Office, stair and entrance doors must shut themselves after every passage, quietly enough for people and firmly enough to latch. Building contractors who replace worn units need a surface-mounted hydraulic door closer of EN 1154 power size 3 that goes onto the holes already there.

The closer's body sits on the door, on the side towards which it opens. Four holes there, 208 × 19 mm apart, take 1/4-20 or No. 14 countersunk screws; their centre is 185 mm from the hinge line. Its arm is anchored to the frame by two pan-head screws of the same sizes, 44.4 mm apart, centred 245 mm from the hinge line and 74 mm higher than the body's holes. One product must suit left and right doors. People will push the door shut by hand, and that must not break it.

The maker is an established door-hardware firm. It has machining, presswork, finishing and assembly, and the trade's usual suppliers of castings, forgings, extrusions, sintered parts, mouldings, springs, heat treatment and standard parts.

| Target | Limit |
|---|---|
| Volume | 150,000 a year |
| Door | up to 950 mm wide, 60 kg, opening to 180° |
| Closing moment | 18 to 26 Nm at 0 to 4°; at least 6 Nm at 90° |
| Opening moment | at most 47 Nm up to 60° |
| Closing time from 90°, 20 °C | adjustable from 3 s or less to 20 s or more |
| Last stretch | own speed setting, starting 7 to 15° before shut |
| Set to 5 s at 20 °C | stays within 3 to 25 s from -15 to 40 °C |
| Frame face | flush with the door, or up to 25 mm behind |
| Room on the door, apart from the arm | 250 mm long, 75 mm deep, 50 mm below the holes' centre |
| Mass | at most 2.2 kg |
| Life | 500,000 cycles |

## Design

### Most moment where the spring is weakest

The door needs about 20 Nm when shut and only 6 Nm at 90 degrees, yet a spring pushes hardest when the door is open. The linkage has to reverse this.

A folding arm does so if its forearm stands square to the frame with the door shut. The forearm's line then passes 245 mm from the hinge but only 245 - 185 = 60 mm from the closer's shaft, a gain of 4.1. At 90 degrees both levers are about 245 mm and the gain is 1. With a fifth lost to friction, 6.1 Nm at the shaft gives 6.1 × 4.1 × 0.8 = 20 Nm when shut, and 9.3 Nm gives 7.5 Nm at 90 degrees.

A single arm in a sliding track looks neater. At 90 degrees, though, the shaft stands 185 mm from the frame, so that arm must be at least 170 mm long. Its gain when shut is then at most (185 + 170) / 170 = 2.1, which gives 10 Nm. It would need springs twice as strong.

With a 250 mm main arm and the forearm set to 246 mm, the shaft turns 224 degrees while the door opens to 180. I provide 250, of which the first 12 preload the shut door.

### Finding length for the springs

A rack and a 12-tooth pinion of module 1.5 have a pitch radius of 9 mm, so 250 degrees is 39.3 mm of stroke. The springs give 650 N at rest and rise by 15.4 N/mm to 1,250 N.

The usual layout puts the pinion in a window through the piston, with the springs behind it. Between the screw heads there are 195 mm. Plug, end wall and an 85 mm piston leave 93 mm for the springs, or 54 mm at full stroke. That pushes the bore up towards 40 mm. Bearing, seal, square and cap add 30 mm beyond it, which uses all of the 50 mm allowed below the holes. The rack would also have to be cut inside a closed window.

Depth is easier to spend. The pinion runs behind the piston, 23.5 mm from the bore's axis, on a rack cut in an outside flat. The piston is hollow and two springs nest in it, 161 mm long at rest and 122 mm at full stroke. Their solid lengths are about 104 mm. The spring cup lies 2.75 mm off centre, which leaves 3 mm of steel under the tooth roots.

### Two speeds from one moving edge

Opening must be free, so a 5 mm check ball in the piston's nose lets oil through. On closing it seats and, but for a small leak, oil leaves only through ports in the bore's wall. Each of two valves has an inlet and a return port. The piston's head uncovers the latch return 8 mm before its rest position and has covered the sweep inlet by 7.2 mm. This is 11 to 9 degrees of the door, and from there the latch valve works alone.

The head has no seal ring. It is ground to 33.98 h5 in a 34 H6 bore, a clearance of 0.020 to 0.047 mm. The leak here and past the valves' pins sets the slowest closing, so these bands are gauged on every piece.

Each valve's pin slides in a seat and meters through a tapered vee groove, a short throttle, which temperature affects less than a long narrow gap. Two turns in from the factory setting the groove is hidden and the head meets its bore's floor, so nothing wedges.

With no stop the other way, a valve could be screwed right out, which would spray oil and let the door slam. A retaining ring in the mouth of each valve's bore therefore catches the head 1 mm, or 1.3 turns, out from the factory setting. The seal is then still 1.7 mm inside its plain bore. A 4 mm screwdriver passes the ring's lugs. At this stop the vee groove is 0.33 + 0.25 = 0.58 mm deep and its area (0.58 / 0.33)² = 3.1 times as large, so a door set to 5 s shuts in about 5 / 3.1 = 1.6 s.

### When someone pushes the door shut

Springs alone make 1,250 N / 908 mm² = 1.4 MPa. A forced door could make far more, so a second ball valve in the piston opens at 60 bar. That limits the shaft to 6 MPa × 908 mm² × 9 mm = 49 Nm, and everything in the load path has to bear 50 Nm. Near shut the forearm then carries 50 Nm / 60 mm = 830 N in compression. An M8 rod's core, taken over the full 281 mm, buckles at about 2.2 kN.

### Materials and processes at 150,000 a year

- **Body:** pressure die-cast aluminium A380. An extrusion would need its ears and pinion boss cut from solid. Pockets from the door side keep the walls even. The barrel's 3.5 mm wall sees 6 × 17 / 3.5 = 29 MPa at 60 bar, and its thinnest strip, 2.25 mm at the plug's seal, 6 × 18.25 / 2.25 = 49 MPa. Bores, seats and threads are machined.
- **End plug and bearing nuts:** die-cast and turned. A spigot on each nut centres it in its seal bore, because a thread alone would let the bearings stand out of line.
- **Piston and pinion:** case-hardening steel 16MnCr5, machined, hardened and ground.
- **Springs:** cold-coiled from spring steel.
- **Valves:** turned from brass C360 bar.
- **Main arm:** drop-forged C45, which gives a thick hub and a thin blade in one piece.
- **Forearm:** a flattened, tapped tube and a cold-headed M8 rod, so the length can be set on site.
- **Clips and shoe:** stamped DC01. A rivet across each clip lets the forearm tilt for errors in height.
- **Pins:** cold-headed and zinc-plated.
- **Cap and bushes:** moulded in polypropylene and acetal.
- **Bought:** needle bearings, washers, O-rings, the valves' retaining rings, balls, the check ball's spring pin, screws, rivets and the lock nut.

### Left and right doors

The pinion has a square at both ends and the hole pattern is symmetrical, so the fitter turns the body over for the other hand. A snap-on cap hides the unused end.

### Order of assembly

Balls are driven into the cross drillings. The springs go in, then the piston with its check and relief valves, held at preload in a fixture. The pinion is meshed at the angle that the fixture sets, and thrust washers and bearing nuts follow. The body is filled with oil and bled, and plug and valves are fitted, then the valves' retaining rings. Each closer is tested for leaks, moment and time. The elbow pin is riveted into the main arm, and the forearm is riveted up and pinned to the shoe. Then the arm, elbow and cap are joined.

### Check against the brief

| Target | Verdict |
|---|---|
| Volume | met: every process above suits 150,000 a year |
| EN 1154 power size 3 | not shown until the standard's type test |
| Door of 950 mm and 60 kg | to be tested |
| Opening to 180° | met: needs 236° of the shaft's 250° |
| Either hand | met: square at both ends, symmetrical holes |
| Closing moment | 7.5 Nm at 90° meets 6 by calculation; 0 to 4° is open: about 20 Nm shut, but 19 Nm at 4°, or 18.4 Nm with the frame 25 mm back, is too near 18 on assumed friction. Measure it, and strengthen the springs if it exceeds a fifth |
| Opening moment | met by calculation: 6.1 × 4.1 / 0.8 = 31 Nm, limit 47 |
| Closing time range | to be tested: estimated 1.6 s to 21 s at the loosest fits |
| Last stretch | met: changes over at 11 to 9°, within 7 to 15° |
| Temperature | to be tested: estimated 8.7 s at -15 °C, 3.9 s at 40 °C |
| Forced shut | to be tested, once clips, pins and squares are worked out at 50 Nm |
| Frame 0 to 25 mm back | met: forearm 246 to 271 mm, range 234 to 281 mm |
| Hole patterns | met: 208 × 19 and 44.4 mm; shoe 29.5 + 29 + 8.5 + 7.2 = 74.2 mm higher, for 74 |
| Room | met: 226 long, 64 deep, 43 mm below centre, of 250, 75 and 50 |
| Mass | estimated 1.95 kg with oil, to be weighed |
| 500,000 cycles | to be tested |

Weak spots still open:

- Both main springs reach about 830 MPa in shear at full stroke, before any allowance for their curvature. With it they reach about 1,100 MPa, so a fatigue sum must settle wire grade and peening. Their life needs proving first.
- At 50 Nm the tooth flanks see an estimated 2,350 MPa. That is for rare abuse only, but the case's static limit must be worked out and set against it before release.
- With loose fits the slowest closing falls to about 9 s at 40 °C. The brief sets 20 s at 20 °C only; the buyer has yet to be asked.

design.py (build123d, millimetres) builds the pieces and their assembly, and ends with product, the parts list, where each made piece names the folder of its shop programs. Its other words: bodies: what moves as one, the first standing still; joins: how the copies of a body hold; joints: a tree, each at 0 in the pose drawn; after: joints that move first; holds_by: the pair that keeps a setting, or hand, or load; stops: copies that meet at the end of a range; couples: gears, screws, belts and cables; springs: their two ends; order: each copy with the way it comes from, and how far; show: about six seconds of the product at work; stands: false if it is held, hung or bolted down; mounted: what a wall, door or bench holds; set: formed after fitting; comes_out: pulls right out; tube: a soft hose that may be pinched shut; yearly: how many are made in a year; spec: the ratings, loads, sizes and flows of such a product; tolerances: datums, sizes and fits that matter, by piece. Part 1 of 2:

FILE: design.py
"""Surface-mounted hydraulic door closer, power size 3, with a regular arm."""
from math import acos, asin, atan2, cos, degrees, hypot, pi, radians, sin, sqrt, tan

from build123d import *


POINT = tan(radians(31))  # a 118 degree drill's point, as a share of its radius

# Body: the door face is y = 0, the bore runs along x, the pinion along z
BARREL_L, BODY_H, BODY_D, BODY_DRAFT, BODY_EDGE = 192, 44, 64, 0.7, 1.2
CHAMFER_Y, CHAMFER_Z, LINE_PITCH, LINE_W = 13, 10, 8, 0.8
BODY_L, EAR_T, EAR_H, EAR_R = 226, 10, 34, 3
FIX_X, FIX_Z, FIX_D, FIX_SINK, FIX_ANGLE = 208, 19, 6.6, 12.8, 82  # for 1/4-20 countersunk screws, ASME B18.6.3
END_X, BORE_Y, PINION_Y = BARREL_L / 2, -42.5, -19
BORE_D, CORE_D, CORE_DRAFT, CORE_END_X, SPRING_SEAT_X = 34, 33.5, 0.52, 90, 92
WALL, BARREL_R, POCKET_DRAFT, POCKET_Y, BOSS_R = 2.5, 20.5, 1.5, -30, 16  # pockets in the door face
EAR_CORE_D, EAR_CORE = 10, 3.5  # each fixing hole is relieved from behind

# Closer oil, ISO VG 32 with a viscosity index of 300, fills the body but for a bubble; anaerobic sealant locks plug and nuts; neither is drawn
# Seals: the O-rings have one cord, are squeezed by a fifth (less on the turning shaft) and go on over a lead-in
CORD, GLAND, SHAFT_GLAND, GROOVE_W, LEAD, LEAD_ANGLE = 1.5, 1.2, 1.3, 2, 0.4, 30
PLUG_RING, NUT_RING, SHAFT_RING, VALVE_RING = 34, 24, 14, 8.5
NECK_W, SEAL_STEP = 3, 0.5  # a thread relief holds each static ring, in a plain bore just over the thread

# End plug, measured from the body's left end
PLUG_D, PLUG_RECESS_D, PLUG_SUNK, PLUG_SEAT, PLUG_AF, PLUG_TURN = 38.8, 39.4, 0.5, 4, 22, 45  # socket for an ISO 2936 key
PLUG_L, SOCKET_DEPTH, PLUG_THREAD, PLUG_PITCH, PLUG_TAP, PLUG_CORE = 13, 7.5, 36, 1.5, 15.3, 18

# Rack and pinion
MODULE, TEETH, SHIFT, PRESSURE, BACKLASH, GEAR_W = 1.5, 12, 0.4, 20, 0.08, 23.6
TIP_R, ROOT_FILLET = 11, 0.45  # the tips are topped by 0.1, to keep a tough core under their case
PITCH_R, RACK_PITCH = MODULE * TEETH / 2, MODULE * pi
ROOT_R = PITCH_R - MODULE * (1.25 - SHIFT)
RACK_Y = PINION_Y - BORE_Y - PITCH_R - SHIFT * MODULE
JOURNAL_D, SHOULDER_Z, SHAFT_Z, SQUARE, SQUARE_PLAY = 14, 29.5, 41, 10.5, 0.1
END_D, END_CONE, END_CHAMFER = 13.2, 1.1, 2  # the ends pass the shaft seals freely, and a 20 degree cone leads these onto the journals
SNAP_Z, SNAP_W, SNAP_D = 36, 2, 12.2
SCREW_D, SCREW_PITCH, SCREW_L, SCREW_TAP, SCREW_CORE = 5, 0.8, 10, 10, 12.5
SWING = 250  # the door is shut at 12 and open to 180 degrees at 236
STROKE = PITCH_R * radians(SWING)

# Piston, measured from its nose
PISTON_L, PISTON_D, WAIST_D, NOSE_D, NOSE_L, LAND, RAMP = 96, 33.98, 33, 24, 5, 7, 1.5
CUP_D, CUP_Y, CUP_FLOOR = 23.5, -2.75, 14  # the spring cup lies off centre, which leaves 3 under the rack
RACK_GAPS, RACK_FLAT = 12, 33.5  # the rack is 16 wide where the pinion rolls; its flat runs out at the open end, and lets the oil by
BALL_D, CAGE_D, CAGE_L, SEAT_D, CAGE_PIN_D, CAGE_PIN_AT = 5, 6, 8.8, 3, 2, 3
BALL_AT = CAGE_L + (CAGE_D - SEAT_D) / 2 * POINT - sqrt(BALL_D**2 - SEAT_D**2) / 2
BALL_LIFT = BALL_AT - CAGE_PIN_AT - (BALL_D + CAGE_PIN_D) / 2
PISTON_X = PLUG_L - END_X
BORE_END_X = PISTON_X + PISTON_L + STROKE
SPRING_L = SPRING_SEAT_X - PISTON_X - CUP_FLOOR

# Nested springs, 650 N at rest and 15.4 N/mm. With the pinion 185 and the shoe 245 from the door's hinge, the forearm set to 246
# and a fifth lost to friction, they close the door with 20 Nm at the latch and 7.5 Nm at 90 degrees, and it opens with 31 Nm
OUTER_SPRING = dict(wire=3.7, outer=22.8, active_coils=26, free_length=204)
INNER_SPRING = dict(wire=2.4, outer=14.3, active_coils=41.5, free_length=201)

# Relief valve in the piston's nose, which vents inside the inner spring. Its seat screw is set on a rig to 60 bar, or 49 Nm on the pinion:
# it spares rack and arms when the door is forced shut with more than about 50 N at the handle
RELIEF_Y, RELIEF_THREAD, RELIEF_PITCH, RELIEF_TAP, RELIEF_CORE, OUTLET_D = -6.5, 5, 0.8, 6.8, 12.5, 2
RELIEF_SEAT, RELIEF_SCREW_L, RELIEF_CUP_D, ORIFICE_D, RELIEF_BALL_D, RELIEF_LIFT = 5.5, 5, 2.5, 1.2, 3, 0.3
RELIEF_SPRING = dict(wire=0.5, outer=3.4, active_coils=6, free_length=7.9)
RELIEF_BALL_AT = RELIEF_SEAT - RELIEF_CUP_D / 2 * POINT + RELIEF_BALL_D / 2 * hypot(1, POINT)
RELIEF_SPRING_AT = RELIEF_BALL_AT + sqrt(RELIEF_BALL_D**2 - (RELIEF_SPRING["outer"] - 2 * RELIEF_SPRING["wire"]) ** 2) / 2
RELIEF_SPRING_L = RELIEF_CORE + (RELIEF_THREAD - RELIEF_PITCH - RELIEF_SPRING["outer"]) / 2 * POINT - RELIEF_SPRING_AT

# Bearing nuts, measured from the bore's axis
NUT_THREAD, NUT_PITCH, NUT_IN, NUT_SEAT, NUT_OUT, NUT_TAP = 26, 1, 13, 21.3, 29, 11.5
NUT_AF, NUT_FLANGE_D, NUT_RECESS_D, NUT_FLANGE, NUT_BORE, NUT_SEAL_Z = 24, 30, 31, 3.5, 14.2, 27.1
SPIGOT_D, SPIGOT_L, SPIGOT_PLAY = NUT_THREAD + SEAL_STEP, 2, 0.03  # a spigot, which the pressed bearing swells, centres each nut in its seal bore, so the bearings stand in line
NUT_NECK = NUT_SEAT - SPIGOT_L - GROOVE_W
NEEDLE_D, NEEDLE_L, NEEDLE_SEAT, TIGHT = 20, 12, 12.2, 0.025  # HK1412, ISO 3245, in an R6 seat
THRUST_D, THRUST_BORE, THRUST_T = 22, 14.2, 1  # a hardened washer between each nut and the ends of the teeth

# Valve bores and oil ways, measured from the body's left end
VALVE_Y, VALVE_Z, VALVE_SUNK = -20, 14, 3.3
VALVE_BORE, GALLERY_D = 11, 8.2  # wide, so that a stock drill reaches the gallery's end from beyond the ear
VALVE_BORE_L, VALVE_THREAD, VALVE_PITCH, VALVE_CORE_D, VALVE_TAP, VALVE_SEAT_D, VALVE_SEAT_L = 9.8, 10, 0.75, 9.2, 16, 8.4, 8
STOP_AT, STOP_T, STOP_END, STOP_D, STOP_BORE, STOP_GAP = 1.3, 1, 2.4, 11.4, 8.4, 3  # a retaining ring in each mouth catches the valve's head while its seal still holds
# 10 degrees before the door shuts, the piston's head covers the sweep inlet and uncovers the latch return, so each valve works alone
SWEEP = dict(z=VALVE_Z, inlet=27.5, seat=31, back=63.5, end=64.5)
LATCH = dict(z=-VALVE_Z, inlet=18.5, seat=22.5, back=31, end=33.5)
PORTS = [(oil[port] - END_X, oil["z"]) for oil in (SWEEP, LATCH) for port in ("inlet", "back")]
PORT_D, PORT_END_Y, PORT_BALL_D, PORT_SEAT_D, PORT_SEAT = 4, -37, 5, 4.93, 3.2  # a ball, driven down to a step, shuts each port
PORT_BALL_AT = PORT_SEAT + (PORT_SEAT_D - PORT_D) / 2 * POINT - sqrt(PORT_BALL_D**2 - PORT_D**2) / 2
PAD_Y, PAD_Z, PAD_PAST = -10.8, 6, 5  # a pad walls in each oil way

# Speed and latch valve, measured from the top of the head. The pin slides in its seat, and the oil passes by a tapered vee groove,
# 0.33 deep at the seat's edge as set: a short throttle, which heat and cold change little. Shut, the head stops on its bore's floor; open, on its stop ring
VALVE_HEAD_D, VALVE_HEAD, VALVE_SEAL, VALVE_NECK_D, VALVE_THREAD_TO = 10.8, 5, 3.2, 8.8, 10.7
VALVE_PIN_D, VALVE_PIN_IN, VEE_L, VEE_SLOPE, SLOT_W, SLOT_DEPTH = 8.37, 4.5, 5.8, 0.25, 1.2, 1.6
VALVE_SHUT = 360 * (VALVE_BORE_L - VALVE_SUNK - VALVE_HEAD) / VALVE_PITCH
VALVE_OPEN = -360 * (VALVE_SUNK - STOP_AT - STOP_T) / VALVE_PITCH

# Cap
CAP_D, CAP_END_D, CAP_H, CAP_R, CAP_Z = 36.5, 33, 16.5, 5, 43
CAP_WALL, CAP_HUB_H, CAP_BEAD, CAP_BACK, CAP_FINGERS, CAP_SLIT = 1.6, 10, 0.3, 30, 6, 1.7  # fingers, ramped both ways, grip the grooved corners of the square

# Main arm, measured from the hub's lower face
ARM_L, ARM_T, ARM_W, ARM_TIP_W, ARM_TOP, ARM_DRAFT, ARM_EDGE = 250, 5.5, 29, 24, 29, 4, 1.5
HUB_D, CRANK_R, CRANK_TO, BLEND_Z = 24, 70, 32, 6
HUB_SEAT, HUB_RECESS_D = 12, 16

# Pins, bushes and clips
COLLAR_D, COLLAR_H, TAIL_HEAD_D, TAIL_HEAD_H = 16, 8.5, 12, 1.8
PIN_D, TAIL_D, TAIL_HOLE, END_PLAY, PIN_HEAD_D, PIN_HEAD_H = 11, 9, 9.1, 0.4, 15, 1.5
BUSH_BORE, BUSH_D, BUSH_FLANGE_D, BUSH_FLANGE, BUSH_DRAFT = 11.3, 15, 17, 1, 0.55  # the draft is in the bore alone
BARB, BARB_H, BARB_PLAY, BUSH_SLIT = 0.4, 0.8, 0.2, 2.5  # the bush closes its slit to snap through the loop
CLIP_T, CLIP_W, CLIP_NECK, RIVET_AT, RIVET_D, RIVET_HOLE = 1.9, 12, 2, 18.5, 4, 4.2
BUSH_L = CLIP_W + BARB_PLAY + BARB_H
PIN_L = BUSH_FLANGE + BUSH_L + END_PLAY
WASHER_BORE, WASHER_D, WASHER_T, HUB_WASHER_D, HUB_WASHER_T = 5.3, 15.9, 1.2, 15, 2
TRUSS_THREAD, TRUSS_PITCH, TRUSS_D, TRUSS_H = 6, 1, 13.5, 3.4
PIN_KEY, PIN_KEY_DEPTH = 4, 2.5  # an ISO 2936 key holds the shoe pin while its screw is driven

# Forearm, measured from the pin at each end
FOREARM_L, FLAT_FROM, TUBE_FLAT_W, ROD_FLAT_W = 281, 9, 14, 12  # the tube's flat is 1 wider than its clip each side, to keep its folds
TUBE_D, TUBE_WALL, TUBE_TO, TUBE_FLAT = 12.7, 3, 166.5, 18
ROD_THREAD, ROD_PITCH, ROD_FLAT, ROD_NECK, THREAD_FROM = 8, 1.25, 18, 5, 40
ROD_D = ROD_THREAD - 0.65 * ROD_PITCH  # wire at the pitch diameter, for the rolled thread
ENGAGED, SHORTEN = 25, 47
ROD_TO, TUBE_TAP = FOREARM_L - TUBE_TO + ENGAGED, ENGAGED + SHORTEN + 2
TUBE_GAP, ROD_GAP = 2 * TUBE_WALL, 3.2
LOCK_AF, LOCK_H = 13, 6.8
LOCK_RUN = FOREARM_L - TUBE_TO - LOCK_H - THREAD_FROM - 2 * ROD_PITCH

# Shoe
SHOE_L, SHOE_D, SHOE_FRONT, SHOE_T, SHOE_BEND, SHOE_R = 63, 24, 40, 1.9, 1, 6
SHOE_FIX, SHOE_PIN, SHOE_PITCH, SHOE_HOLE, SHOE_SLOT = 44.4, 15.5, 14.2, 11.3, 10.5  # in all three places the clip clears No. 14 pan heads
SHOE_H = PIN_L + 2 * SHOE_T

ARM_ANGLE, FOREARM_ANGLE, ROD_ROLL, SHOE_ANGLE = -88.2, 120.8, -7, -28
RACK_LAST = -PISTON_X + PITCH_R * radians(ARM_ANGLE + 90) + RACK_PITCH
UP = (Align.CENTER, Align.CENTER, Align.MIN)
DOWN = (Align.CENTER, Align.CENTER, Align.MAX)


def slope(angle):
    return tan(radians(angle))


def turned(points, plane=Plane.XY):
    """A solid of (radius, height) points, turned about the plane's normal."""
    with BuildPart(mode=Mode.PRIVATE) as round_part:
        with BuildSketch(Plane(plane.origin, plane.x_dir, -plane.y_dir)):
            Polygon(*points, align=None)
        revolve(axis=Axis(plane.origin, plane.z_dir))
    return round_part.part


def steps(*levels, start=0):
    """Half section of a stepped round from (diameter, end) pairs."""
    points = [(0, start)]
    for d, end in levels:
        points += [(d / 2, points[-1][1]), (d / 2, end)]
    return points + [(0, points[-1][1])]


def drilled(d, depth):
    """Half section of a drilled hole with its 118 degree point."""
    return [(0, 0), (d / 2, 0), (d / 2, depth), (0, depth + d / 2 * POINT)]


def lead_in(d, at):
    """Half section of the cone that leads a seal into a bore."""
    return [(0, at), (d / 2 + LEAD, at), (d / 2, at + LEAD / slope(LEAD_ANGLE)), (0, at + LEAD / slope(LEAD_ANGLE))]


def sharp_edges(part):
    normals = {}
    for face in part.faces():
        for edge in face.edges():
            normals.setdefault(edge, []).append(face.normal_at(edge @ 0.5))
    return [edge for edge, pair in normals.items() if pair[0].get_angle(pair[-1]) > 3]


def left_end(y, z=0):
    return Plane((-END_X, y, z), (0, 1, 0), (1, 0, 0))


def groove_d(thread):
    return thread + SEAL_STEP - 2 * GLAND


def body_shape():
    """The barrel and its ears, solid."""
    with BuildPart() as body:
        with BuildSketch(Plane.XZ):
            Polygon((BODY_L / 2, 0), (BODY_L / 2, EAR_H / 2), (END_X + 1, BODY_H / 2), (0, BODY_H / 2), (0, 0), align=None)
            mirror(about=Plane.YZ)
            mirror(about=Plane.XZ)
        extrude(amount=BODY_D, dir=(0, -1, 0))
        draft(body.faces() - body.faces().filter_by(Axis.Y), Plane.XZ, BODY_DRAFT)
        with BuildSketch():
            lean = (BODY_D - EAR_T) * slope(BODY_DRAFT)
            Polygon((END_X, -EAR_T), (END_X - lean, -BODY_D), (BODY_L, -BODY_D), (BODY_L, -EAR_T), align=None)
            mirror(about=Plane.YZ)
        extrude(amount=BODY_H, both=True, mode=Mode.SUBTRACT)
        front = body.faces().sort_by(Axis.Y)[0]
        chamfer(front.edges().filter_by(Axis.X), CHAMFER_Z, CHAMFER_Y, reference=front)
        fillet(body.edges().filter_by_position(Axis.Y, 1 - EAR_T, -1), EAR_R)
        fillet([e for e in body.edges().filter_by(Axis.X) if e.center().Y < BORE_Y], 2)
        fillet([e for e in body.edges().filter_by(Axis.Z) if e.length > BODY_H - 2], 1)
        rims = [e for e in body.edges() if abs(e.center().X) > END_X - 2 and e.center().Y < 0.01 - EAR_T]
        fillet([e for e in rims if e.length < BODY_H - 3], BODY_EDGE)
        with BuildSketch(Plane.YZ):  # the two fine lines
            with Locations((-BODY_D, LINE_PITCH / 2), (-BODY_D, -LINE_PITCH / 2)):
                RegularPolygon(LINE_W / 2, 4)
        extrude(amount=BODY_L, both=True, mode=Mode.SUBTRACT)
    return body.part


def body_pockets():
    """What is cored out of the door face, round the barrel, the pinion's boss and the valve pads."""
    with BuildPart() as pockets:
        with BuildSketch(Plane.XZ):
            RectangleRounded(BARREL_L - 2 * WALL - 3, BODY_H - 2 * WALL, 3)
        extrude(amount=-POCKET_Y, taper=POCKET_DRAFT)
        with BuildSketch():
            with BuildLine():
                boss = CenterArc((0, PINION_Y), BOSS_R, 3, 174)
                foot = PolarLine(boss @ 0, BOSS_R, -87) @ 1
                Polyline(foot, (-foot.X, foot.Y), boss @ 1)
            make_face()
        extrude(amount=BODY_H, both=True, mode=Mode.SUBTRACT)
        with Locations((0, BORE_Y)):
            Cylinder(BARREL_R, BODY_L, rotation=(0, 90, 0), mode=Mode.SUBTRACT)
        with BuildSketch(Plane.XZ.offset(-PAD_Y)):
            for oil, side in ((SWEEP, 1), (LATCH, -1)):
                with Locations((-END_X, side * (PAD_Z + BODY_H / 2))):
                    RectangleRounded(2 * (oil["back"] + PAD_PAST), BODY_H, 3)
        extrude(amount=BODY_H / 2, dir=(0, -1, 0), taper=-POCKET_DRAFT, mode=Mode.SUBTRACT)
        with Locations(Plane.XZ), GridLocations(FIX_X, FIX_Z, 2, 2):
            Cone(EAR_CORE_D / 2, EAR_CORE_D / 2 - 0.4, EAR_CORE, align=UP)
        fillet([e for e in sharp_edges(pockets.part) if e.center().Y < -0.5], 0.8)
    return pockets.part


def fixing_holes():
    with BuildPart() as holes:
        sink = (FIX_SINK - FIX_D) / 2 / slope(FIX_ANGLE / 2)
        hole = turned([(0, 0), (FIX_D / 2, 0), (FIX_D / 2 + 0.25, EAR_T - sink), (FIX_SINK / 2, EAR_T), (0, EAR_T)])
        with Locations(Plane.XZ), GridLocations(FIX_X, FIX_Z, 2, 2):
            add(hole)
    return holes.part


def bore_core():
    length, seat = END_X + CORE_END_X, END_X + SPRING_SEAT_X
    with BuildPart() as core:
        with Locations(left_end(BORE_Y)):
            Cone(CORE_D / 2, CORE_D / 2 - length * slope(CORE_DRAFT), length, align=UP)
        fillet(core.edges().sort_by(Axis.X)[-1], 1.5)
        add(turned([(0, length - 2), (CUP_D / 2 + 0.4, length - 2), (CUP_D / 2, seat), (0, seat)], left_end(BORE_Y + CUP_Y)))  # the springs' seat
    return core.part


def make_body():
    with BuildPart() as body:
        add(body_shape())
        add([body_pockets(), fixing_holes(), bore_core()], mode=Mode.SUBTRACT)
        add(turned(steps((PLUG_RECESS_D, PLUG_SEAT), (PLUG_THREAD + SEAL_STEP, PLUG_SEAT + NECK_W), (PLUG_THREAD, PLUG_TAP),
                         (PLUG_THREAD - PLUG_PITCH, PLUG_CORE), (BORE_D, END_X + BORE_END_X)), left_end(BORE_Y)), mode=Mode.SUBTRACT)
        add(turned(lead_in(PLUG_THREAD + SEAL_STEP, PLUG_SEAT), left_end(BORE_Y)), mode=Mode.SUBTRACT)
        for side in (1, -1):
            add(turned(steps((NUT_THREAD - NUT_PITCH, NUT_TAP), (NUT_THREAD, NUT_NECK), (SPIGOT_D, NUT_SEAT),
                             (NUT_RECESS_D, BODY_H)), Plane((0, PINION_Y, 0), z_dir=(0, 0, side))), mode=Mode.SUBTRACT)
            add(turned(lead_in(SPIGOT_D, -NUT_SEAT), Plane((0, PINION_Y, 0), z_dir=(0, 0, side))), mode=Mode.SUBTRACT)
        for oil in (SWEEP, LATCH):
            for hole in (lead_in(VALVE_BORE, 0), drilled(VALVE_CORE_D, oil["seat"] - (VALVE_CORE_D - VALVE_SEAT_D) / 2 * POINT),
                         steps((VALVE_BORE, VALVE_BORE_L), (VALVE_THREAD, VALVE_TAP), (VALVE_SEAT_D, oil["seat"] + VALVE_SEAT_L), (GALLERY_D, oil["end"])),
                         steps((STOP_D, STOP_END), start=STOP_AT), lead_in(STOP_D - 2 * LEAD, STOP_END)):  # the stop ring's groove, eased inward for the seal
                add(turned(hole, left_end(VALVE_Y, oil["z"])), mode=Mode.SUBTRACT)
        for x, z in PORTS:
            for hole in (lead_in(PORT_SEAT_D - LEAD, 0), drilled(PORT_SEAT_D, PORT_SEAT), steps((PORT_D, PAD_Y - PORT_END_Y))):
                add(turned(hole, Plane((x, PAD_Y, z), z_dir=(0, -1, 0))), mode=Mode.SUBTRACT)
    return body.part


def plug_socket():
    with BuildPart() as socket:
        with BuildSketch(Plane.XY.offset(PLUG_SUNK)):
            RegularPolygon(PLUG_AF / 2 + 0.5, 6, major_radius=False)
            fillet(vertices(), 1.5)
        extrude(amount=SOCKET_DEPTH, taper=3.5)
        fillet(socket.faces().sort_by(Axis.Z)[-1].edges(), 0.6)
    return socket.part


def make_end_plug():
    with BuildPart() as plug:
        add(turned(steps((PLUG_D, PLUG_SEAT), (groove_d(PLUG_THREAD), PLUG_SEAT + NECK_W), (PLUG_THREAD, PLUG_L), start=PLUG_SUNK)))
        chamfer(plug.edges().sort_by(Axis.Z)[-1], 1)
        add(plug_socket(), mode=Mode.SUBTRACT)
    return plug.part


def nut_head():
    with BuildPart() as head:
        with BuildSketch(Plane.XY.offset(NUT_SEAT + NUT_FLANGE)):
            RegularPolygon(NUT_AF / 2, 6, major_radius=False)
            fillet(vertices(), 1)
        extrude(amount=NUT_OUT - NUT_SEAT - NUT_FLANGE, taper=2.5)
    return head.part


def make_bearing_nut():
    with BuildPart() as nut:
        add(turned(steps((NUT_THREAD, NUT_NECK), (groove_d(NUT_THREAD), NUT_NECK + GROOVE_W), (SPIGOT_D - SPIGOT_PLAY, NUT_SEAT),
                         (NUT_FLANGE_D, NUT_SEAT + NUT_FLANGE), start=NUT_IN)))
        chamfer(nut.edges().sort_by(Axis.Z)[0], 0.7)
        add(nut_head())
        add(turned(steps((NEEDLE_D - TIGHT, NUT_IN + NEEDLE_SEAT), (NUT_BORE, NUT_SEAL_Z - GROOVE_W / 2),
                         (JOURNAL_D + 2 * SHAFT_GLAND, NUT_SEAL_Z + GROOVE_W / 2), (NUT_BORE, NUT_OUT), start=NUT_IN)), mode=Mode.SUBTRACT)
    return nut.part

def piston_profile(stock=0):
    """Nose, head, relieved waist and rear land; stock is left on the lands for grinding."""
    land, waist, edge = PISTON_D / 2 + stock, WAIST_D / 2, 0.3 + stock
    head_end, rear, ramp = NOSE_L + LAND + RAMP, PISTON_L - LAND - RAMP, RAMP * (land - waist) / (PISTON_D / 2 - waist)
    return [(NOSE_D / 2, 0), (NOSE_D / 2, NOSE_L), (land - edge, NOSE_L), (land, NOSE_L + edge), (land, head_end - ramp), (waist, head_end),
            (waist, rear), (land, rear + ramp), (land, PISTON_L - edge), (land - edge, PISTON_L)]

def make_piston():
    with BuildPart() as piston:
        add(turned([(0, 0), *piston_profile(), (0, PISTON_L)]))
        for hole in (drilled(CAGE_D, CAGE_L), steps((SEAT_D, CUP_FLOOR))):
            add(turned(hole), mode=Mode.SUBTRACT)
        with Locations((0, CUP_Y, CUP_FLOOR)):
            Cylinder(CUP_D / 2, PISTON_L, align=UP, mode=Mode.SUBTRACT)
        for hole in (steps((RELIEF_THREAD, RELIEF_TAP)), drilled(RELIEF_THREAD - RELIEF_PITCH, RELIEF_CORE), steps((OUTLET_D, CUP_FLOOR))):
            add(turned(hole, Plane((0, RELIEF_Y, 0))), mode=Mode.SUBTRACT)
        with BuildSketch(Plane.YZ):  # the rack's gaps and flat
            half, deep = (RACK_PITCH / 2 + BACKLASH) / 2, 1.25 * MODULE
            flank = deep * slope(PRESSURE)
            with Locations([(RACK_Y, RACK_LAST - k * RACK_PITCH) for k in range(RACK_GAPS)]):
                Polygon((-deep, half - flank), (-deep, flank - half), (deep, -half - flank), (deep, half + flank), align=None)
            fillet(vertices().group_by(Axis.X)[0], ROOT_FILLET)
            with Locations((RACK_Y + MODULE, RACK_FLAT)):
                Rectangle(deep, PISTON_L, align=Align.MIN)
        extrude(amount=PISTON_D, both=True, mode=Mode.SUBTRACT)
        with Locations((0, 0, CAGE_PIN_AT)):
            Cylinder(CAGE_PIN_D / 2, PISTON_D, rotation=(0, 90, 0), mode=Mode.SUBTRACT)
    return piston.part


def tooth_flank():
    """Points of one involute flank, from the base circle to the tip."""
    base = PITCH_R * cos(radians(PRESSURE))
    involute = lambda r: tan(acos(base / r)) - acos(base / r)
    half = (RACK_PITCH / 2 + 2 * SHIFT * MODULE * slope(PRESSURE) - BACKLASH) / (2 * PITCH_R) + involute(PITCH_R)
    radii = [base + (TIP_R - base) * (k / 5) ** 1.5 for k in range(6)]
    return [(r * cos(half - involute(r)), r * sin(half - involute(r))) for r in radii]


def make_pinion():
    with BuildSketch() as tooth:
        with BuildLine():
            flank = Spline(tooth_flank())
            Line((0, 0), flank @ 0)
            mirror(about=Plane.XZ)
            RadiusArc(flank @ 1, ((flank @ 1).X, -(flank @ 1).Y), TIP_R)
        make_face()
    with BuildPart() as pinion:
        with BuildSketch():
            Circle(ROOT_R)
            with PolarLocations(0, TEETH):
                add(tooth.sketch)
        extrude(amount=GEAR_W / 2)
        end = steps((END_D, SNAP_Z - SNAP_W / 2), (SNAP_D, SNAP_Z + SNAP_W / 2), (END_D, SHAFT_Z), start=SHOULDER_Z)
        add(turned([*steps((JOURNAL_D, SHOULDER_Z - END_CONE))[:-1], *end[1:]]))
        chamfer(pinion.edges().sort_by(Axis.Z)[-1], END_CHAMFER)
        with BuildSketch(Plane.XY.offset(SHOULDER_Z)):
            Circle(JOURNAL_D)
            Rectangle(SQUARE - SQUARE_PLAY, SQUARE - SQUARE_PLAY, mode=Mode.SUBTRACT)
        extrude(amount=SHAFT_Z, mode=Mode.SUBTRACT)
        add(tapped(SCREW_D, SCREW_PITCH, SHAFT_Z, -1), mode=Mode.SUBTRACT)
        mirror(about=Plane.XY)
    return pinion.part


def tapped(d, pitch, z, way):
    """A blind tapped hole for a short screw."""
    core = drilled(d - pitch, SCREW_CORE)
    return turned([(0, 0), (d / 2, 0), (d / 2, SCREW_TAP), (core[2][0], SCREW_TAP), *core[2:]], Plane((0, 0, z), z_dir=(0, 0, way)))


def valve_length(oil):
    return oil["seat"] + VALVE_PIN_IN - VALVE_SUNK


def make_valve(length):
    with BuildPart() as valve:
        add(turned(steps((VALVE_HEAD_D, VALVE_SEAL - GROOVE_W / 2), (VALVE_BORE - 2 * GLAND, VALVE_SEAL + GROOVE_W / 2), (VALVE_HEAD_D, VALVE_HEAD),
                         (VALVE_NECK_D, VALVE_HEAD + GROOVE_W), (VALVE_THREAD, VALVE_THREAD_TO), (VALVE_PIN_D, length))))
        rims = valve.edges().filter_by(GeomType.CIRCLE)
        chamfer([rims.sort_by_distance((d / 2, 0, z))[0] for d, z in ((VALVE_HEAD_D, 0), (VALVE_THREAD, VALVE_THREAD_TO), (VALVE_PIN_D, length))], 0.5)
        with BuildSketch(Plane.XY.offset(length)):
            with Locations((VALVE_PIN_D / 2, 0)):
                RegularPolygon(VEE_L * VEE_SLOPE, 4)
        extrude(amount=VEE_L + 1, dir=(VEE_SLOPE, 0, -1), mode=Mode.SUBTRACT)
        Box(SLOT_W, VALVE_BORE, SLOT_DEPTH, align=UP, mode=Mode.SUBTRACT)
    return valve.part


def make_speed_valve():
    return make_valve(valve_length(SWEEP))


def make_latch_valve():
    return make_valve(valve_length(LATCH))


def make_cap():
    bore, ledge = END_D / 2, CAP_Z - SNAP_Z - SNAP_W / 2
    with BuildPart() as cap:
        with BuildSketch(Plane.XZ) as half:
            Polygon((0, 0), (CAP_END_D / 2, 0), (CAP_D / 2, CAP_H - 2), (CAP_D / 2, CAP_H), (CAP_D / 2 - CAP_WALL, CAP_H),
                    (CAP_END_D / 2 - CAP_WALL + 0.2, CAP_WALL), (bore + 1.15, CAP_WALL), (bore + 1, CAP_HUB_H), (bore + 0.1, CAP_HUB_H),
                    (bore, ledge + SNAP_W), (bore - CAP_BEAD, ledge + SNAP_W / 2), (bore - CAP_BEAD, ledge + CAP_BEAD / slope(CAP_BACK)), (bore, ledge),
                    (bore - 0.05, CAP_WALL), (0, CAP_WALL), align=None)
            fillet(half.vertices().sort_by_distance((CAP_END_D / 2, 0))[0], CAP_R)
            fillet(half.vertices().sort_by_distance((CAP_END_D / 2 - CAP_WALL, CAP_WALL))[0], CAP_R - CAP_WALL)
        revolve(axis=Axis.Z)
        with BuildSketch(Plane.XY.offset(CAP_HUB_H)):
            with PolarLocations(bore, CAP_FINGERS):
                Rectangle(bore, CAP_SLIT)
        extrude(amount=CAP_WALL - CAP_HUB_H, taper=1, mode=Mode.SUBTRACT)
    return cap.part


def crank_line(drop=0):
    """The arm's top, seen from the side, or a line that far below it."""
    crank = JernArc((CRANK_TO, ARM_TOP - drop), (-1, 0), CRANK_R - drop, 45)
    rear, tip = -2 * ARM_W, ARM_L + 2 * ARM_W
    Polyline(crank @ 1, (rear, (crank @ 1).Y), (rear, 2 * ARM_TOP), (tip, 2 * ARM_TOP), (tip, ARM_TOP - drop), crank @ 0)


def arm_forging():
    lean, under = degrees(asin((ARM_W - ARM_TIP_W) / 2 / ARM_L)), ARM_TOP - ARM_T
    with BuildPart() as arm:
        with BuildSketch(Plane.XY.offset(ARM_TOP)):
            with BuildLine():
                tip = CenterArc((ARM_L, 0), ARM_TIP_W / 2, lean - 90, 180 - 2 * lean)
                rear = CenterArc((0, 0), ARM_W / 2, 90 - lean, 180 + 2 * lean)
                Line(tip @ 1, rear @ 0)
                Line(rear @ 1, tip @ 0)
            make_face()
        extrude(amount=-ARM_TOP, taper=ARM_DRAFT)
        with BuildSketch(Plane.XZ):  # the hub, blended into the underside
            with BuildLine():
                hub = Polyline((CRANK_TO, under), (ARM_L + ARM_W, under), (ARM_L + ARM_W, 0), (HUB_D / 2, 0), (HUB_D / 2 + BLEND_Z * slope(ARM_DRAFT), BLEND_Z))
                Spline(hub @ 1, hub @ 0, tangents=(hub % 1, (1, 0)), tangent_scalars=(1.2, 1.2))
            make_face()
        revolve(axis=Axis.Z, mode=Mode.SUBTRACT)
        with BuildSketch(Plane.XZ):
            with BuildLine():
                crank_line()
            make_face()
        extrude(amount=ARM_W, both=True, mode=Mode.SUBTRACT)
        fillet(sharp_edges(arm.part), ARM_EDGE)
    return arm.part


def make_main_arm():
    with BuildPart() as arm:
        add(arm_forging())
        with Locations((0, 0, HUB_SEAT)):
            Cylinder(HUB_RECESS_D / 2, ARM_TOP, align=UP, mode=Mode.SUBTRACT)
        with BuildSketch():
            RectangleRounded(SQUARE, SQUARE, 0.5)
            with Locations((ARM_L, 0)):
                Circle(TAIL_HOLE / 2)
        extrude(amount=ARM_TOP, mode=Mode.SUBTRACT)
    return arm.part


def make_elbow_pin(set_head=True):
    """With its tail riveted over under the arm, or as it is before."""
    tail = -ARM_T - TAIL_HEAD_H * (1 if set_head else 0.96 * (TAIL_HEAD_D / TAIL_D) ** 2)
    with BuildPart() as pin:
        add(turned(steps((TAIL_D, 0), (COLLAR_D, COLLAR_H), (PIN_D, COLLAR_H + PIN_L), start=tail)))
        fillet(pin.edges().filter_by(GeomType.CIRCLE).group_by(SortBy.RADIUS)[-1], 0.4)
        if set_head:
            with Locations((0, 0, -ARM_T)):
                Cylinder(TAIL_HEAD_D / 2, TAIL_HEAD_H, align=DOWN)
            fillet(pin.edges().sort_by(Axis.Z)[0], 1)
        add(tapped(SCREW_D, SCREW_PITCH, COLLAR_H + PIN_L, -1), mode=Mode.SUBTRACT)
    return pin.part


def make_shoe_pin():
    with BuildPart() as pin:
        under_head = PIN_L + SHOE_T + END_PLAY
        add(turned(steps((PIN_D, under_head), (PIN_HEAD_D, under_head + PIN_HEAD_H))))
        fillet(pin.edges().sort_by(Axis.Z)[-1], 0.5)
        add(tapped(TRUSS_THREAD, TRUSS_PITCH, 0, 1), mode=Mode.SUBTRACT)
        with BuildSketch(Plane.XY.offset(under_head + PIN_HEAD_H)):
            RegularPolygon(PIN_KEY / 2, 6, major_radius=False)
        extrude(amount=-PIN_KEY_DEPTH, mode=Mode.SUBTRACT)
    return pin.part


def make_bush():
    with BuildPart() as bush:
        r, taper = BUSH_D / 2, (BUSH_L + BUSH_FLANGE) * slope(BUSH_DRAFT)
        add(turned([(BUSH_BORE / 2 + taper, -BUSH_FLANGE), (BUSH_FLANGE_D / 2, -BUSH_FLANGE), (BUSH_FLANGE_D / 2, 0), (r, 0), (r, BUSH_L - BARB_H),
                    (r + BARB, BUSH_L - BARB_H), (r - 0.1, BUSH_L), (BUSH_BORE / 2, BUSH_L)]))
        Box(BUSH_D, BUSH_SLIT, 3 * BUSH_L, align=(Align.MIN, Align.CENTER, Align.CENTER), mode=Mode.SUBTRACT)
    return bush.part


def clip_bend(gap):
    """The angle through which each leg bends back to lie on a flat end of that thickness."""
    apart = BUSH_D / 2 + 2 * CLIP_T
    return degrees(acos((gap / 2 + 2 * CLIP_T) / hypot(apart, CLIP_NECK)) - atan2(CLIP_NECK, apart))


def make_clip(gap):
    bend, end = clip_bend(gap), RIVET_AT + CLIP_W / 2
    with BuildPart() as clip:
        with BuildSketch():
            with BuildLine():
                loop = CenterArc((0, 0), (BUSH_D + CLIP_T) / 2, 180, -90 - bend)
                neck = PolarLine(loop @ 1, CLIP_NECK, -bend)
                back = JernArc(neck @ 1, neck % 1, 1.5 * CLIP_T, bend)
                Line(back @ 1, (end, (back @ 1).Y))
                mirror(about=Plane.XZ)
            trace(line_width=CLIP_T)
        extrude(amount=CLIP_W / 2, both=True)
        with BuildSketch(Plane.XZ):
            SlotOverall(2 * end, CLIP_W)
            with Locations((RIVET_AT, 0)):
                Circle(RIVET_HOLE / 2, mode=Mode.SUBTRACT)
        extrude(amount=BUSH_D, both=True, mode=Mode.INTERSECT)
    return clip.part


def make_elbow_clip():
    return make_clip(TUBE_GAP)


def make_shoe_clip():
    return make_clip(ROD_GAP)


def make_forearm_tube():
    """Pressed flat at its start, and trimmed there to a little wider than the clip."""
    bore, wide = TUBE_D - 2 * TUBE_WALL, pi * (TUBE_D - TUBE_WALL) / 2 + TUBE_WALL
    flat_to, round_from = Plane.YZ.offset(FLAT_FROM + TUBE_FLAT), FLAT_FROM + TUBE_FLAT + 1.2 * TUBE_D
    with BuildPart() as tube:
        with BuildSketch(flat_to) as oval:
            SlotOverall(wide, TUBE_GAP, rotation=90)
        extrude(amount=-TUBE_FLAT)
        with BuildSketch(Plane.YZ.offset(round_from)) as ring:
            SlotOverall(TUBE_D + 0.02, TUBE_D, rotation=90)
        loft([oval.sketch, ring.sketch])
        add(turned(steps((TUBE_D, TUBE_TO), start=round_from), Plane.YZ))
        with Locations((RIVET_AT, 0)):
            Cylinder(RIVET_HOLE / 2, TUBE_D, rotation=(90, 0, 0), mode=Mode.SUBTRACT)
        Box(2 * TUBE_TO, 2 * TUBE_D, TUBE_FLAT_W, mode=Mode.INTERSECT)
        with BuildSketch(flat_to.offset(0.2)) as slit:
            SlotOverall(wide - TUBE_GAP, 0.1, rotation=90)
        with BuildSketch(Plane.YZ.offset(round_from)) as mouth:
            SlotOverall(bore + 0.02, bore, rotation=90)
        loft([slit.sketch, mouth.sketch], mode=Mode.SUBTRACT)
        add(turned(steps((bore, TUBE_TO - TUBE_TAP), (ROD_THREAD, TUBE_TO), start=round_from), Plane.YZ), mode=Mode.SUBTRACT)
    return tube.part


def spade_profile():
    """Half outline of the rod's flat end."""
    r, to = ROD_FLAT_W / 2, FLAT_FROM + ROD_FLAT
    return [(0, FLAT_FROM), (r, FLAT_FROM), (r, to - ROD_NECK), (ROD_D / 2, to)]


def make_forearm_rod():
    with BuildPart() as rod:
        add(turned([*spade_profile(), (0, FLAT_FROM + ROD_FLAT)], Plane.YZ))
        Box(2 * ROD_TO, ROD_GAP, 2 * ROD_FLAT_W, mode=Mode.INTERSECT)
        add(turned(steps((ROD_D, THREAD_FROM), (ROD_THREAD, ROD_TO), start=FLAT_FROM + ROD_FLAT), Plane.YZ))
        with Locations((RIVET_AT, 0)):
            Cylinder(RIVET_HOLE / 2, ROD_D, rotation=(90, 0, 0), mode=Mode.SUBTRACT)
    return rod.part


def shoe_flange():
    """A flange in plan, with the web along x and the front toward -y."""
    root = SHOE_T + SHOE_BEND + 0.5
    with BuildSketch(mode=Mode.PRIVATE) as plan:
        Polygon((SHOE_L / 2, 0), (-SHOE_L / 2, 0), (-SHOE_L / 2, -root), (-SHOE_FRONT / 2, -SHOE_D), (SHOE_FRONT / 2, -SHOE_D), (SHOE_L / 2, -root), align=None)
        fillet(plan.vertices().group_by(Axis.Y)[0], SHOE_R)
    return plan.sketch


def make_shoe():
    with BuildPart() as shoe:
        extrude(shoe_flange(), SHOE_H / 2, both=True)
        fillet(shoe.edges().filter_by(Axis.X).group_by(Axis.Y)[-1], SHOE_T + SHOE_BEND)
        with BuildSketch(Plane.YZ):
            with Locations((-SHOE_T - SHOE_D, 0)):
                RectangleRounded(2 * SHOE_D, PIN_L, SHOE_BEND)
        extrude(amount=SHOE_L, both=True, mode=Mode.SUBTRACT)
        with BuildSketch(Plane.XZ):
            with GridLocations(SHOE_FIX, 0, 2, 1):
                Circle(FIX_D / 2)
        extrude(amount=SHOE_T, mode=Mode.SUBTRACT)
        with BuildSketch():  # three places for the pin
            with Locations((0, -SHOE_PIN)), GridLocations(SHOE_PITCH, 0, 3, 1):
                Circle(SHOE_HOLE / 2)
        extrude(amount=SHOE_H, mode=Mode.SUBTRACT)
        with BuildSketch():  # and for its screw
            with Locations((0, -SHOE_PIN)):
                Circle(FIX_D / 2)
                with GridLocations(2 * SHOE_PITCH, 0, 2, 1):
                    SlotOverall(SHOE_SLOT, FIX_D)
        extrude(amount=-SHOE_H, mode=Mode.SUBTRACT)
    return shoe.part


# Springs and bought parts
def make_ring(outside, inside, length):
    with BuildPart() as ring:
        Cylinder(outside / 2, length, align=UP)
        Hole(inside / 2)
    return ring.part


def make_spring(spring, length=SPRING_L):
    return make_ring(spring["outer"], spring["outer"] - 2 * spring["wire"], length)


def make_stop_ring():
    """Drawn as fitted, without its lugs."""
    with BuildPart() as ring:
        add(make_ring(STOP_D, STOP_BORE, STOP_T))
        Box(STOP_D, STOP_GAP, 3 * STOP_T, align=(Align.MIN, Align.CENTER, Align.CENTER), mode=Mode.SUBTRACT)
    return ring.part


def make_o_ring(bore):
    with BuildPart() as ring:
        Torus((bore + CORD) / 2, CORD / 2)
    return ring.part


def make_ball(d):
    with BuildPart() as ball:
        Sphere(d / 2)
    return ball.part


def make_relief_seat():
    with BuildPart() as seat:
        Cylinder(RELIEF_THREAD / 2, RELIEF_SCREW_L, align=UP)
        with Locations((0, 0, RELIEF_SCREW_L)):
            CounterSinkHole(ORIFICE_D / 2, RELIEF_CUP_D / 2, counter_sink_angle=118)
        with BuildSketch():
            RegularPolygon(RELIEF_THREAD / 4, 6, major_radius=False)
        extrude(amount=2, mode=Mode.SUBTRACT)
    return seat.part


def make_screw(d, head_d, head_h, cross=False):
    with BuildPart() as screw:
        with BuildSketch(Plane.XZ):
            with BuildLine():
                shank = Polyline((0, head_h), (0, -SCREW_L), (d / 2, -SCREW_L), (d / 2, 0), (head_d / 2, 0), (head_d / 2, 0.5))
                TangentArc(shank @ 0, shank @ 1, tangent=(1, 0))
            make_face()
        revolve(axis=Axis.Z)
        with BuildSketch(Plane.XY.offset(head_h)):
            if cross:
                with PolarLocations(0, 2, angular_range=180):
                    Rectangle(d, 1.3)
            else:
                RegularPolygon(1.5, 6, major_radius=False)
        extrude(amount=-0.7 * head_h, mode=Mode.SUBTRACT)
    return screw.part


def make_rivet(grip):
    with BuildPart() as rivet:
        with BuildSketch(Plane.XZ):
            with BuildLine():
                head = TangentArc((0, 0.6 * RIVET_D), (0.875 * RIVET_D, 0), tangent=(1, 0))
                Polyline(head @ 1, (RIVET_D / 2, 0), (RIVET_D / 2, -grip / 2), (0, -grip / 2), head @ 0)
            make_face()
        revolve(axis=Axis.Z)
        mirror(about=Plane.XY.offset(-grip / 2))
    return rivet.part


def make_lock_nut():
    with BuildPart() as nut:
        with BuildSketch():
            RegularPolygon(LOCK_AF / 2, 6, major_radius=False)
        extrude(amount=LOCK_H)
        r, corner = LOCK_AF / 2, LOCK_AF / sqrt(3) + 0.1
        add(turned([(ROD_THREAD / 2, 0), (r, 0), (corner, 0.85), (corner, LOCK_H - 0.85), (r, LOCK_H), (ROD_THREAD / 2, LOCK_H)]), mode=Mode.INTERSECT)
    return nut.part


# Places
ALONG_X = Location(Plane.YZ)
BASE = Pos(0, 0, CAP_Z)
SHAFT = BASE * Pos(0, PINION_Y)
ENDS = [SHAFT, SHAFT * Rot(180, 0, 0)]
PLUG = BASE * Location(left_end(BORE_Y))
PISTON = BASE * Pos(PISTON_X, BORE_Y) * ALONG_X * Rot(0, 0, -90)
RELIEF, CUP = PISTON * Pos(0, RELIEF_Y), PISTON * Pos(0, CUP_Y, CUP_FLOOR)
VALVES = [BASE * Location(left_end(VALVE_Y, oil["z"])) * Pos(0, 0, VALVE_SUNK) for oil in (SWEEP, LATCH)]
ARM = SHAFT * Rot(0, 0, ARM_ANGLE) * Pos(0, 0, SHOULDER_Z)
ELBOW_PIN = ARM * Pos(ARM_L, 0, ARM_TOP)
FOREARM = ELBOW_PIN * Rot(0, 0, FOREARM_ANGLE - ARM_ANGLE) * Pos(0, 0, COLLAR_H + BUSH_FLANGE + CLIP_W / 2)
ROD = FOREARM * Pos(FOREARM_L, 0) * Rot(0, 0, 180) * Rot(ROD_ROLL, 0, 0)
SHOE_SEAT = ROD * Rot(0, 0, 90 + SHOE_ANGLE) * Pos(0, 0, -CLIP_W / 2 - BUSH_FLANGE)
SHOE = SHOE_SEAT * Pos(0, SHOE_PIN, PIN_L / 2)
TUBE_GRIP, ROD_GRIP = TUBE_GAP + 2 * CLIP_T, ROD_GAP + 2 * CLIP_T

if __name__ == "__main__":
    nut, bush = make_bearing_nut(), make_bush()
    screw = make_screw(SCREW_D, 9.5, 2.75)
    assembly = Compound(children=[
        BASE * make_body(),  # Body-1
        PLUG * Rot(0, 0, PLUG_TURN) * make_end_plug(),  # End plug-1
        PLUG * Pos(0, 0, PLUG_SEAT + NECK_W / 2) * make_o_ring(PLUG_RING),  # Plug seal-1

        *[BASE * Pos(x, PAD_Y - PORT_BALL_AT, z) * make_ball(PORT_BALL_D) for x, z in PORTS],  # Ball plug
        PISTON * make_piston(),  # Piston-1
        PISTON * Pos(0, 0, BALL_AT) * make_ball(BALL_D),  # Check ball-1

        PISTON * Pos(-NOSE_D / 2, 0, CAGE_PIN_AT) * Rot(0, 90, 0) * make_ring(CAGE_PIN_D, 0.6 * CAGE_PIN_D, NOSE_D),  # Cage pin-1
        RELIEF * Pos(0, 0, RELIEF_SPRING_AT) * make_spring(RELIEF_SPRING, RELIEF_SPRING_L),  # Relief spring-1
        RELIEF * Pos(0, 0, RELIEF_BALL_AT) * make_ball(RELIEF_BALL_D),  # Relief ball-1
        RELIEF * Pos(0, 0, RELIEF_SEAT - RELIEF_SCREW_L) * make_relief_seat(),  # Relief seat-1
        CUP * make_spring(OUTER_SPRING),  # Outer spring-1
        CUP * make_spring(INNER_SPRING),  # Inner spring-1
        SHAFT * Rot(0, 0, ARM_ANGLE) * make_pinion(),  # Pinion-1
        *[end * Pos(0, 0, NUT_IN - THRUST_T) * make_ring(THRUST_D, THRUST_BORE, THRUST_T) for end in ENDS],  # Thrust washer
        *[end * nut for end in ENDS],  # Bearing nut
        *[end * Pos(0, 0, NUT_IN + NEEDLE_SEAT - NEEDLE_L) * make_ring(NEEDLE_D, JOURNAL_D + 0.03, NEEDLE_L) for end in ENDS],  # Needle bearing
        *[end * Pos(0, 0, NUT_NECK + GROOVE_W / 2) * make_o_ring(NUT_RING) for end in ENDS],  # Nut seal
        *[end * Pos(0, 0, NUT_SEAL_Z) * make_o_ring(SHAFT_RING) for end in ENDS],  # Shaft seal
        VALVES[0] * make_speed_valve(),  # Speed valve-1
        VALVES[1] * make_latch_valve(),  # Latch valve-1
        *[place * Pos(0, 0, VALVE_SEAL) * make_o_ring(VALVE_RING) for place in VALVES],  # Valve seal
        *[place * Pos(0, 0, STOP_AT - VALVE_SUNK) * make_stop_ring() for place in VALVES],  # Stop ring
        Pos(0, PINION_Y) * make_cap(),  # Cap-1
        ARM * make_main_arm(),  # Main arm-1
        ELBOW_PIN * make_elbow_pin(),  # Elbow pin-1
        ARM * Pos(0, 0, HUB_SEAT) * make_ring(HUB_WASHER_D, WASHER_BORE, HUB_WASHER_T),  # Hub washer-1
        ARM * Pos(0, 0, HUB_SEAT + HUB_WASHER_T) * screw,  # Arm screw-1
        ELBOW_PIN * Pos(0, 0, COLLAR_H + PIN_L) * make_ring(WASHER_D, WASHER_BORE, WASHER_T),  # Elbow washer-1
        ELBOW_PIN * Pos(0, 0, COLLAR_H + PIN_L + WASHER_T) * screw,  # Arm screw-2
        *[place * Pos(0, 0, -CLIP_W / 2) * Rot(0, 0, 90) * bush for place in (FOREARM, ROD)],  # Bush
        FOREARM * make_elbow_clip(),  # Elbow clip-1
        FOREARM * Pos(RIVET_AT, -TUBE_GRIP / 2) * Rot(90, 0, 0) * make_rivet(TUBE_GRIP),  # Tube rivet-1
        FOREARM * make_forearm_tube(),  # Forearm tube-1
        FOREARM * Pos(TUBE_TO, 0) * ALONG_X * make_lock_nut(),  # Lock nut-1
        ROD * make_forearm_rod(),  # Forearm rod-1
        ROD * Pos(RIVET_AT, -ROD_GRIP / 2) * Rot(90, 0, 0) * make_rivet(ROD_GRIP),  # Rod rivet-1
        ROD * make_shoe_clip(),  # Shoe clip-1
        SHOE * make_shoe(),  # Shoe-1
        SHOE_SEAT * make_shoe_pin(),  # Shoe pin-1
        SHOE_SEAT * Pos(0, 0, -SHOE_T) * Rot(180, 0, 0) * make_screw(TRUSS_THREAD, TRUSS_D, TRUSS_H, cross=True),  # Shoe screw-1
    ])


def at(place, x=0, y=0, z=0):
    return list((place * Pos(x, y, z)).position)


def way(place, x=0, y=0, z=0):
    return list((place * Pos(x, y, z)).position - place.position)


def made(folder, material, finish, *threads):
    return {"folder": folder, "material": material, "finish": finish, "threads": list(threads)}


def thread(male, d, pitch, start, end):
    return {"male": male, "d": d, "pitch": pitch, "from": list(start), "to": list(end)}


def put(side, travel, *copies):
    return {"put": list(copies), "from": list(side), "travel": travel}


def o_ring(bore):
    return {"bought": f"ORING {bore}x{CORD}", "material": "rubber NBR"}


ALLOY, PAINT, TURN = "aluminium A380", "silver paint", 360 / ROD_PITCH
PLUG_SIDE, SPRING_SIDE = at(PISTON, (NOSE_D + BORE_D) / 4, 0, NOSE_L / 2), at(CUP, z=20)
VALVE_COPIES = {"sweep": "Speed valve-1", "latch": "Latch valve-1"}
ABOVE, BELOW, LEFT = (0, 0, 1), (0, 0, -1), (-1, 0, 0)
product = {
    "name": "Hydraulic door closer",
    "yearly": 150000,
    "pieces": {
        "Body": made("body", ALLOY, PAINT, thread(False, PLUG_THREAD, PLUG_PITCH, (PLUG_SEAT + NECK_W - END_X, BORE_Y, 0), (PLUG_TAP - END_X, BORE_Y, 0)),
                     *[thread(False, NUT_THREAD, NUT_PITCH, (0, PINION_Y, s * NUT_NECK), (0, PINION_Y, s * NUT_TAP)) for s in (1, -1)],
                     *[thread(False, VALVE_THREAD, VALVE_PITCH, (VALVE_BORE_L - END_X, VALVE_Y, z), (VALVE_TAP - END_X, VALVE_Y, z)) for z in (VALVE_Z, -VALVE_Z)]),
        "End plug": made("end_plug", ALLOY, PAINT, thread(True, PLUG_THREAD, PLUG_PITCH, (0, 0, PLUG_L), (0, 0, PLUG_SEAT + NECK_W))),
        "Bearing nut": made("bearing_nut", ALLOY, "aluminium", thread(True, NUT_THREAD, NUT_PITCH, (0, 0, NUT_IN), (0, 0, NUT_NECK))),
        "Piston": made("piston", "case-hardening steel 16MnCr5", "steel", thread(False, RELIEF_THREAD, RELIEF_PITCH, (0, RELIEF_Y, 0), (0, RELIEF_Y, RELIEF_TAP))),
        "Pinion": made("pinion", "case-hardening steel 16MnCr5", "steel"),
        "Outer spring": made("outer_spring", "spring steel", "steel"),
        "Inner spring": made("inner_spring", "spring steel", "steel"),
        "Relief spring": made("relief_spring", "spring steel", "steel"),
        **{name: made(folder, "brass C360", "nickel", thread(True, VALVE_THREAD, VALVE_PITCH, (0, 0, VALVE_THREAD_TO), (0, 0, VALVE_HEAD + GROOVE_W)))
           for name, folder in (("Speed valve", "speed_valve"), ("Latch valve", "latch_valve"))},
        "Cap": made("cap", "PP", "#b9babd plastic"),
        "Main arm": made("main_arm", "steel C45", PAINT),
        "Elbow pin": {**made("elbow_pin", "cold-heading steel C10C", "zinc steel"), "set": True},
        "Bush": made("bush", "acetal (POM)", "black plastic"),
        "Elbow clip": made("elbow_clip", "steel DC01", PAINT),
        "Shoe clip": made("shoe_clip", "steel DC01", PAINT),
        "Forearm tube": made("forearm_tube", "mild steel S235", PAINT, thread(False, ROD_THREAD, ROD_PITCH, (TUBE_TO, 0, 0), (TUBE_TO - TUBE_TAP, 0, 0))),
        "Forearm rod": made("forearm_rod", "cold-heading steel C10C", "zinc steel", thread(True, ROD_THREAD, ROD_PITCH, (ROD_TO, 0, 0), (THREAD_FROM, 0, 0))),
        "Shoe": made("shoe", "steel DC01", PAINT),
        "Shoe pin": made("shoe_pin", "cold-heading steel C10C", "zinc steel"),
        "Plug seal": o_ring(PLUG_RING), "Nut seal": o_ring(NUT_RING), "Shaft seal": o_ring(SHAFT_RING), "Valve seal": o_ring(VALVE_RING),
        "Stop ring": {"bought": f"retaining ring DIN 472 {VALVE_BORE}x{STOP_T}", "material": "spring steel", "finish": "blackened steel", "grams": 0.4},
        "Ball plug": {"bought": f"BALL {PORT_BALL_D}"},
        "Check ball": {"bought": f"BALL {BALL_D}"},
        "Cage pin": {"bought": f"spring pin ISO 8752 {CAGE_PIN_D}x{NOSE_D}", "material": "spring steel", "finish": "blackened steel", "grams": 0.4},  # drawn as fitted, without its slit
        "Relief ball": {"bought": f"BALL {RELIEF_BALL_D}"},
        "Relief seat": {"bought": f"orifice set screw M{RELIEF_THREAD}x{RELIEF_SCREW_L}, cup point, bore {ORIFICE_D}, with locking patch", "material": "steel C45", "finish": "blackened steel",
                        "grams": 0.6, "threads": [thread(True, RELIEF_THREAD, RELIEF_PITCH, (0, 0, RELIEF_SCREW_L), (0, 0, 0))]},
        "Needle bearing": {"bought": "drawn cup needle bearing HK1412", "material": "bearing steel 100Cr6", "finish": "steel", "grams": 10.5},
        "Thrust washer": {"bought": f"hardened shim washer {JOURNAL_D}x{THRUST_D}x{THRUST_T}", "material": "spring steel", "finish": "steel", "grams": 1.8},
        "Hub washer": {"bought": "heavy washer DIN 7349 M5", "material": "steel C45", "finish": "zinc steel", "grams": 2.5},
        "Elbow washer": {"bought": "fender washer No. 10 x 5/8 inch", "material": "mild steel S235", "finish": "zinc steel", "grams": 1.7},
        "Arm screw": {"bought": f"ISO7380 M{SCREW_D}x{SCREW_L} with locking patch", "finish": "zinc steel"},
        "Shoe screw": {"bought": f"truss head screw M{TRUSS_THREAD}x{SCREW_L}, cross recess, with locking patch", "material": "bolt steel 23MnB4", "finish": "zinc steel", "grams": 4,
                       "threads": [thread(True, TRUSS_THREAD, TRUSS_PITCH, (0, 0, 0), (0, 0, -SCREW_L))]},
        "Tube rivet": {"bought": f"RIVET {RIVET_D}x{TUBE_GRIP:.3g}", "finish": "zinc steel"},
        "Rod rivet": {"bought": f"RIVET {RIVET_D}x{ROD_GRIP:.3g}", "finish": "zinc steel"},
        "Lock nut": {"bought": f"ISO4032 M{ROD_THREAD}", "finish": "zinc steel"},
    },
    "tolerances": {  # the piston's head and the valves' pins seal by their fits alone
        "Body": {"features": [{"at": [PISTON_X + STROKE, BORE_Y, 0], "d": BORE_D, "size": "H6"}]},
        "Piston": {"features": [{"at": [0, -PISTON_D / 2, z], "size": "h5"} for z in (NOSE_L + LAND / 2, PISTON_L - LAND / 2)]},
        **{name: {"features": [{"at": [-VALVE_PIN_D / 2, 0, valve_length(oil) - VALVE_PIN_IN], "size": "h7"}]}
           for name, oil in (("Speed valve", SWEEP), ("Latch valve", LATCH))},
        "Bearing nut": {"features": [{"at": [0, 0, NUT_IN + NEEDLE_SEAT / 2], "d": NEEDLE_D - TIGHT, "size": [-0.012, 0.001]}]},  # 20 R6, for a drawn cup in light metal
    },
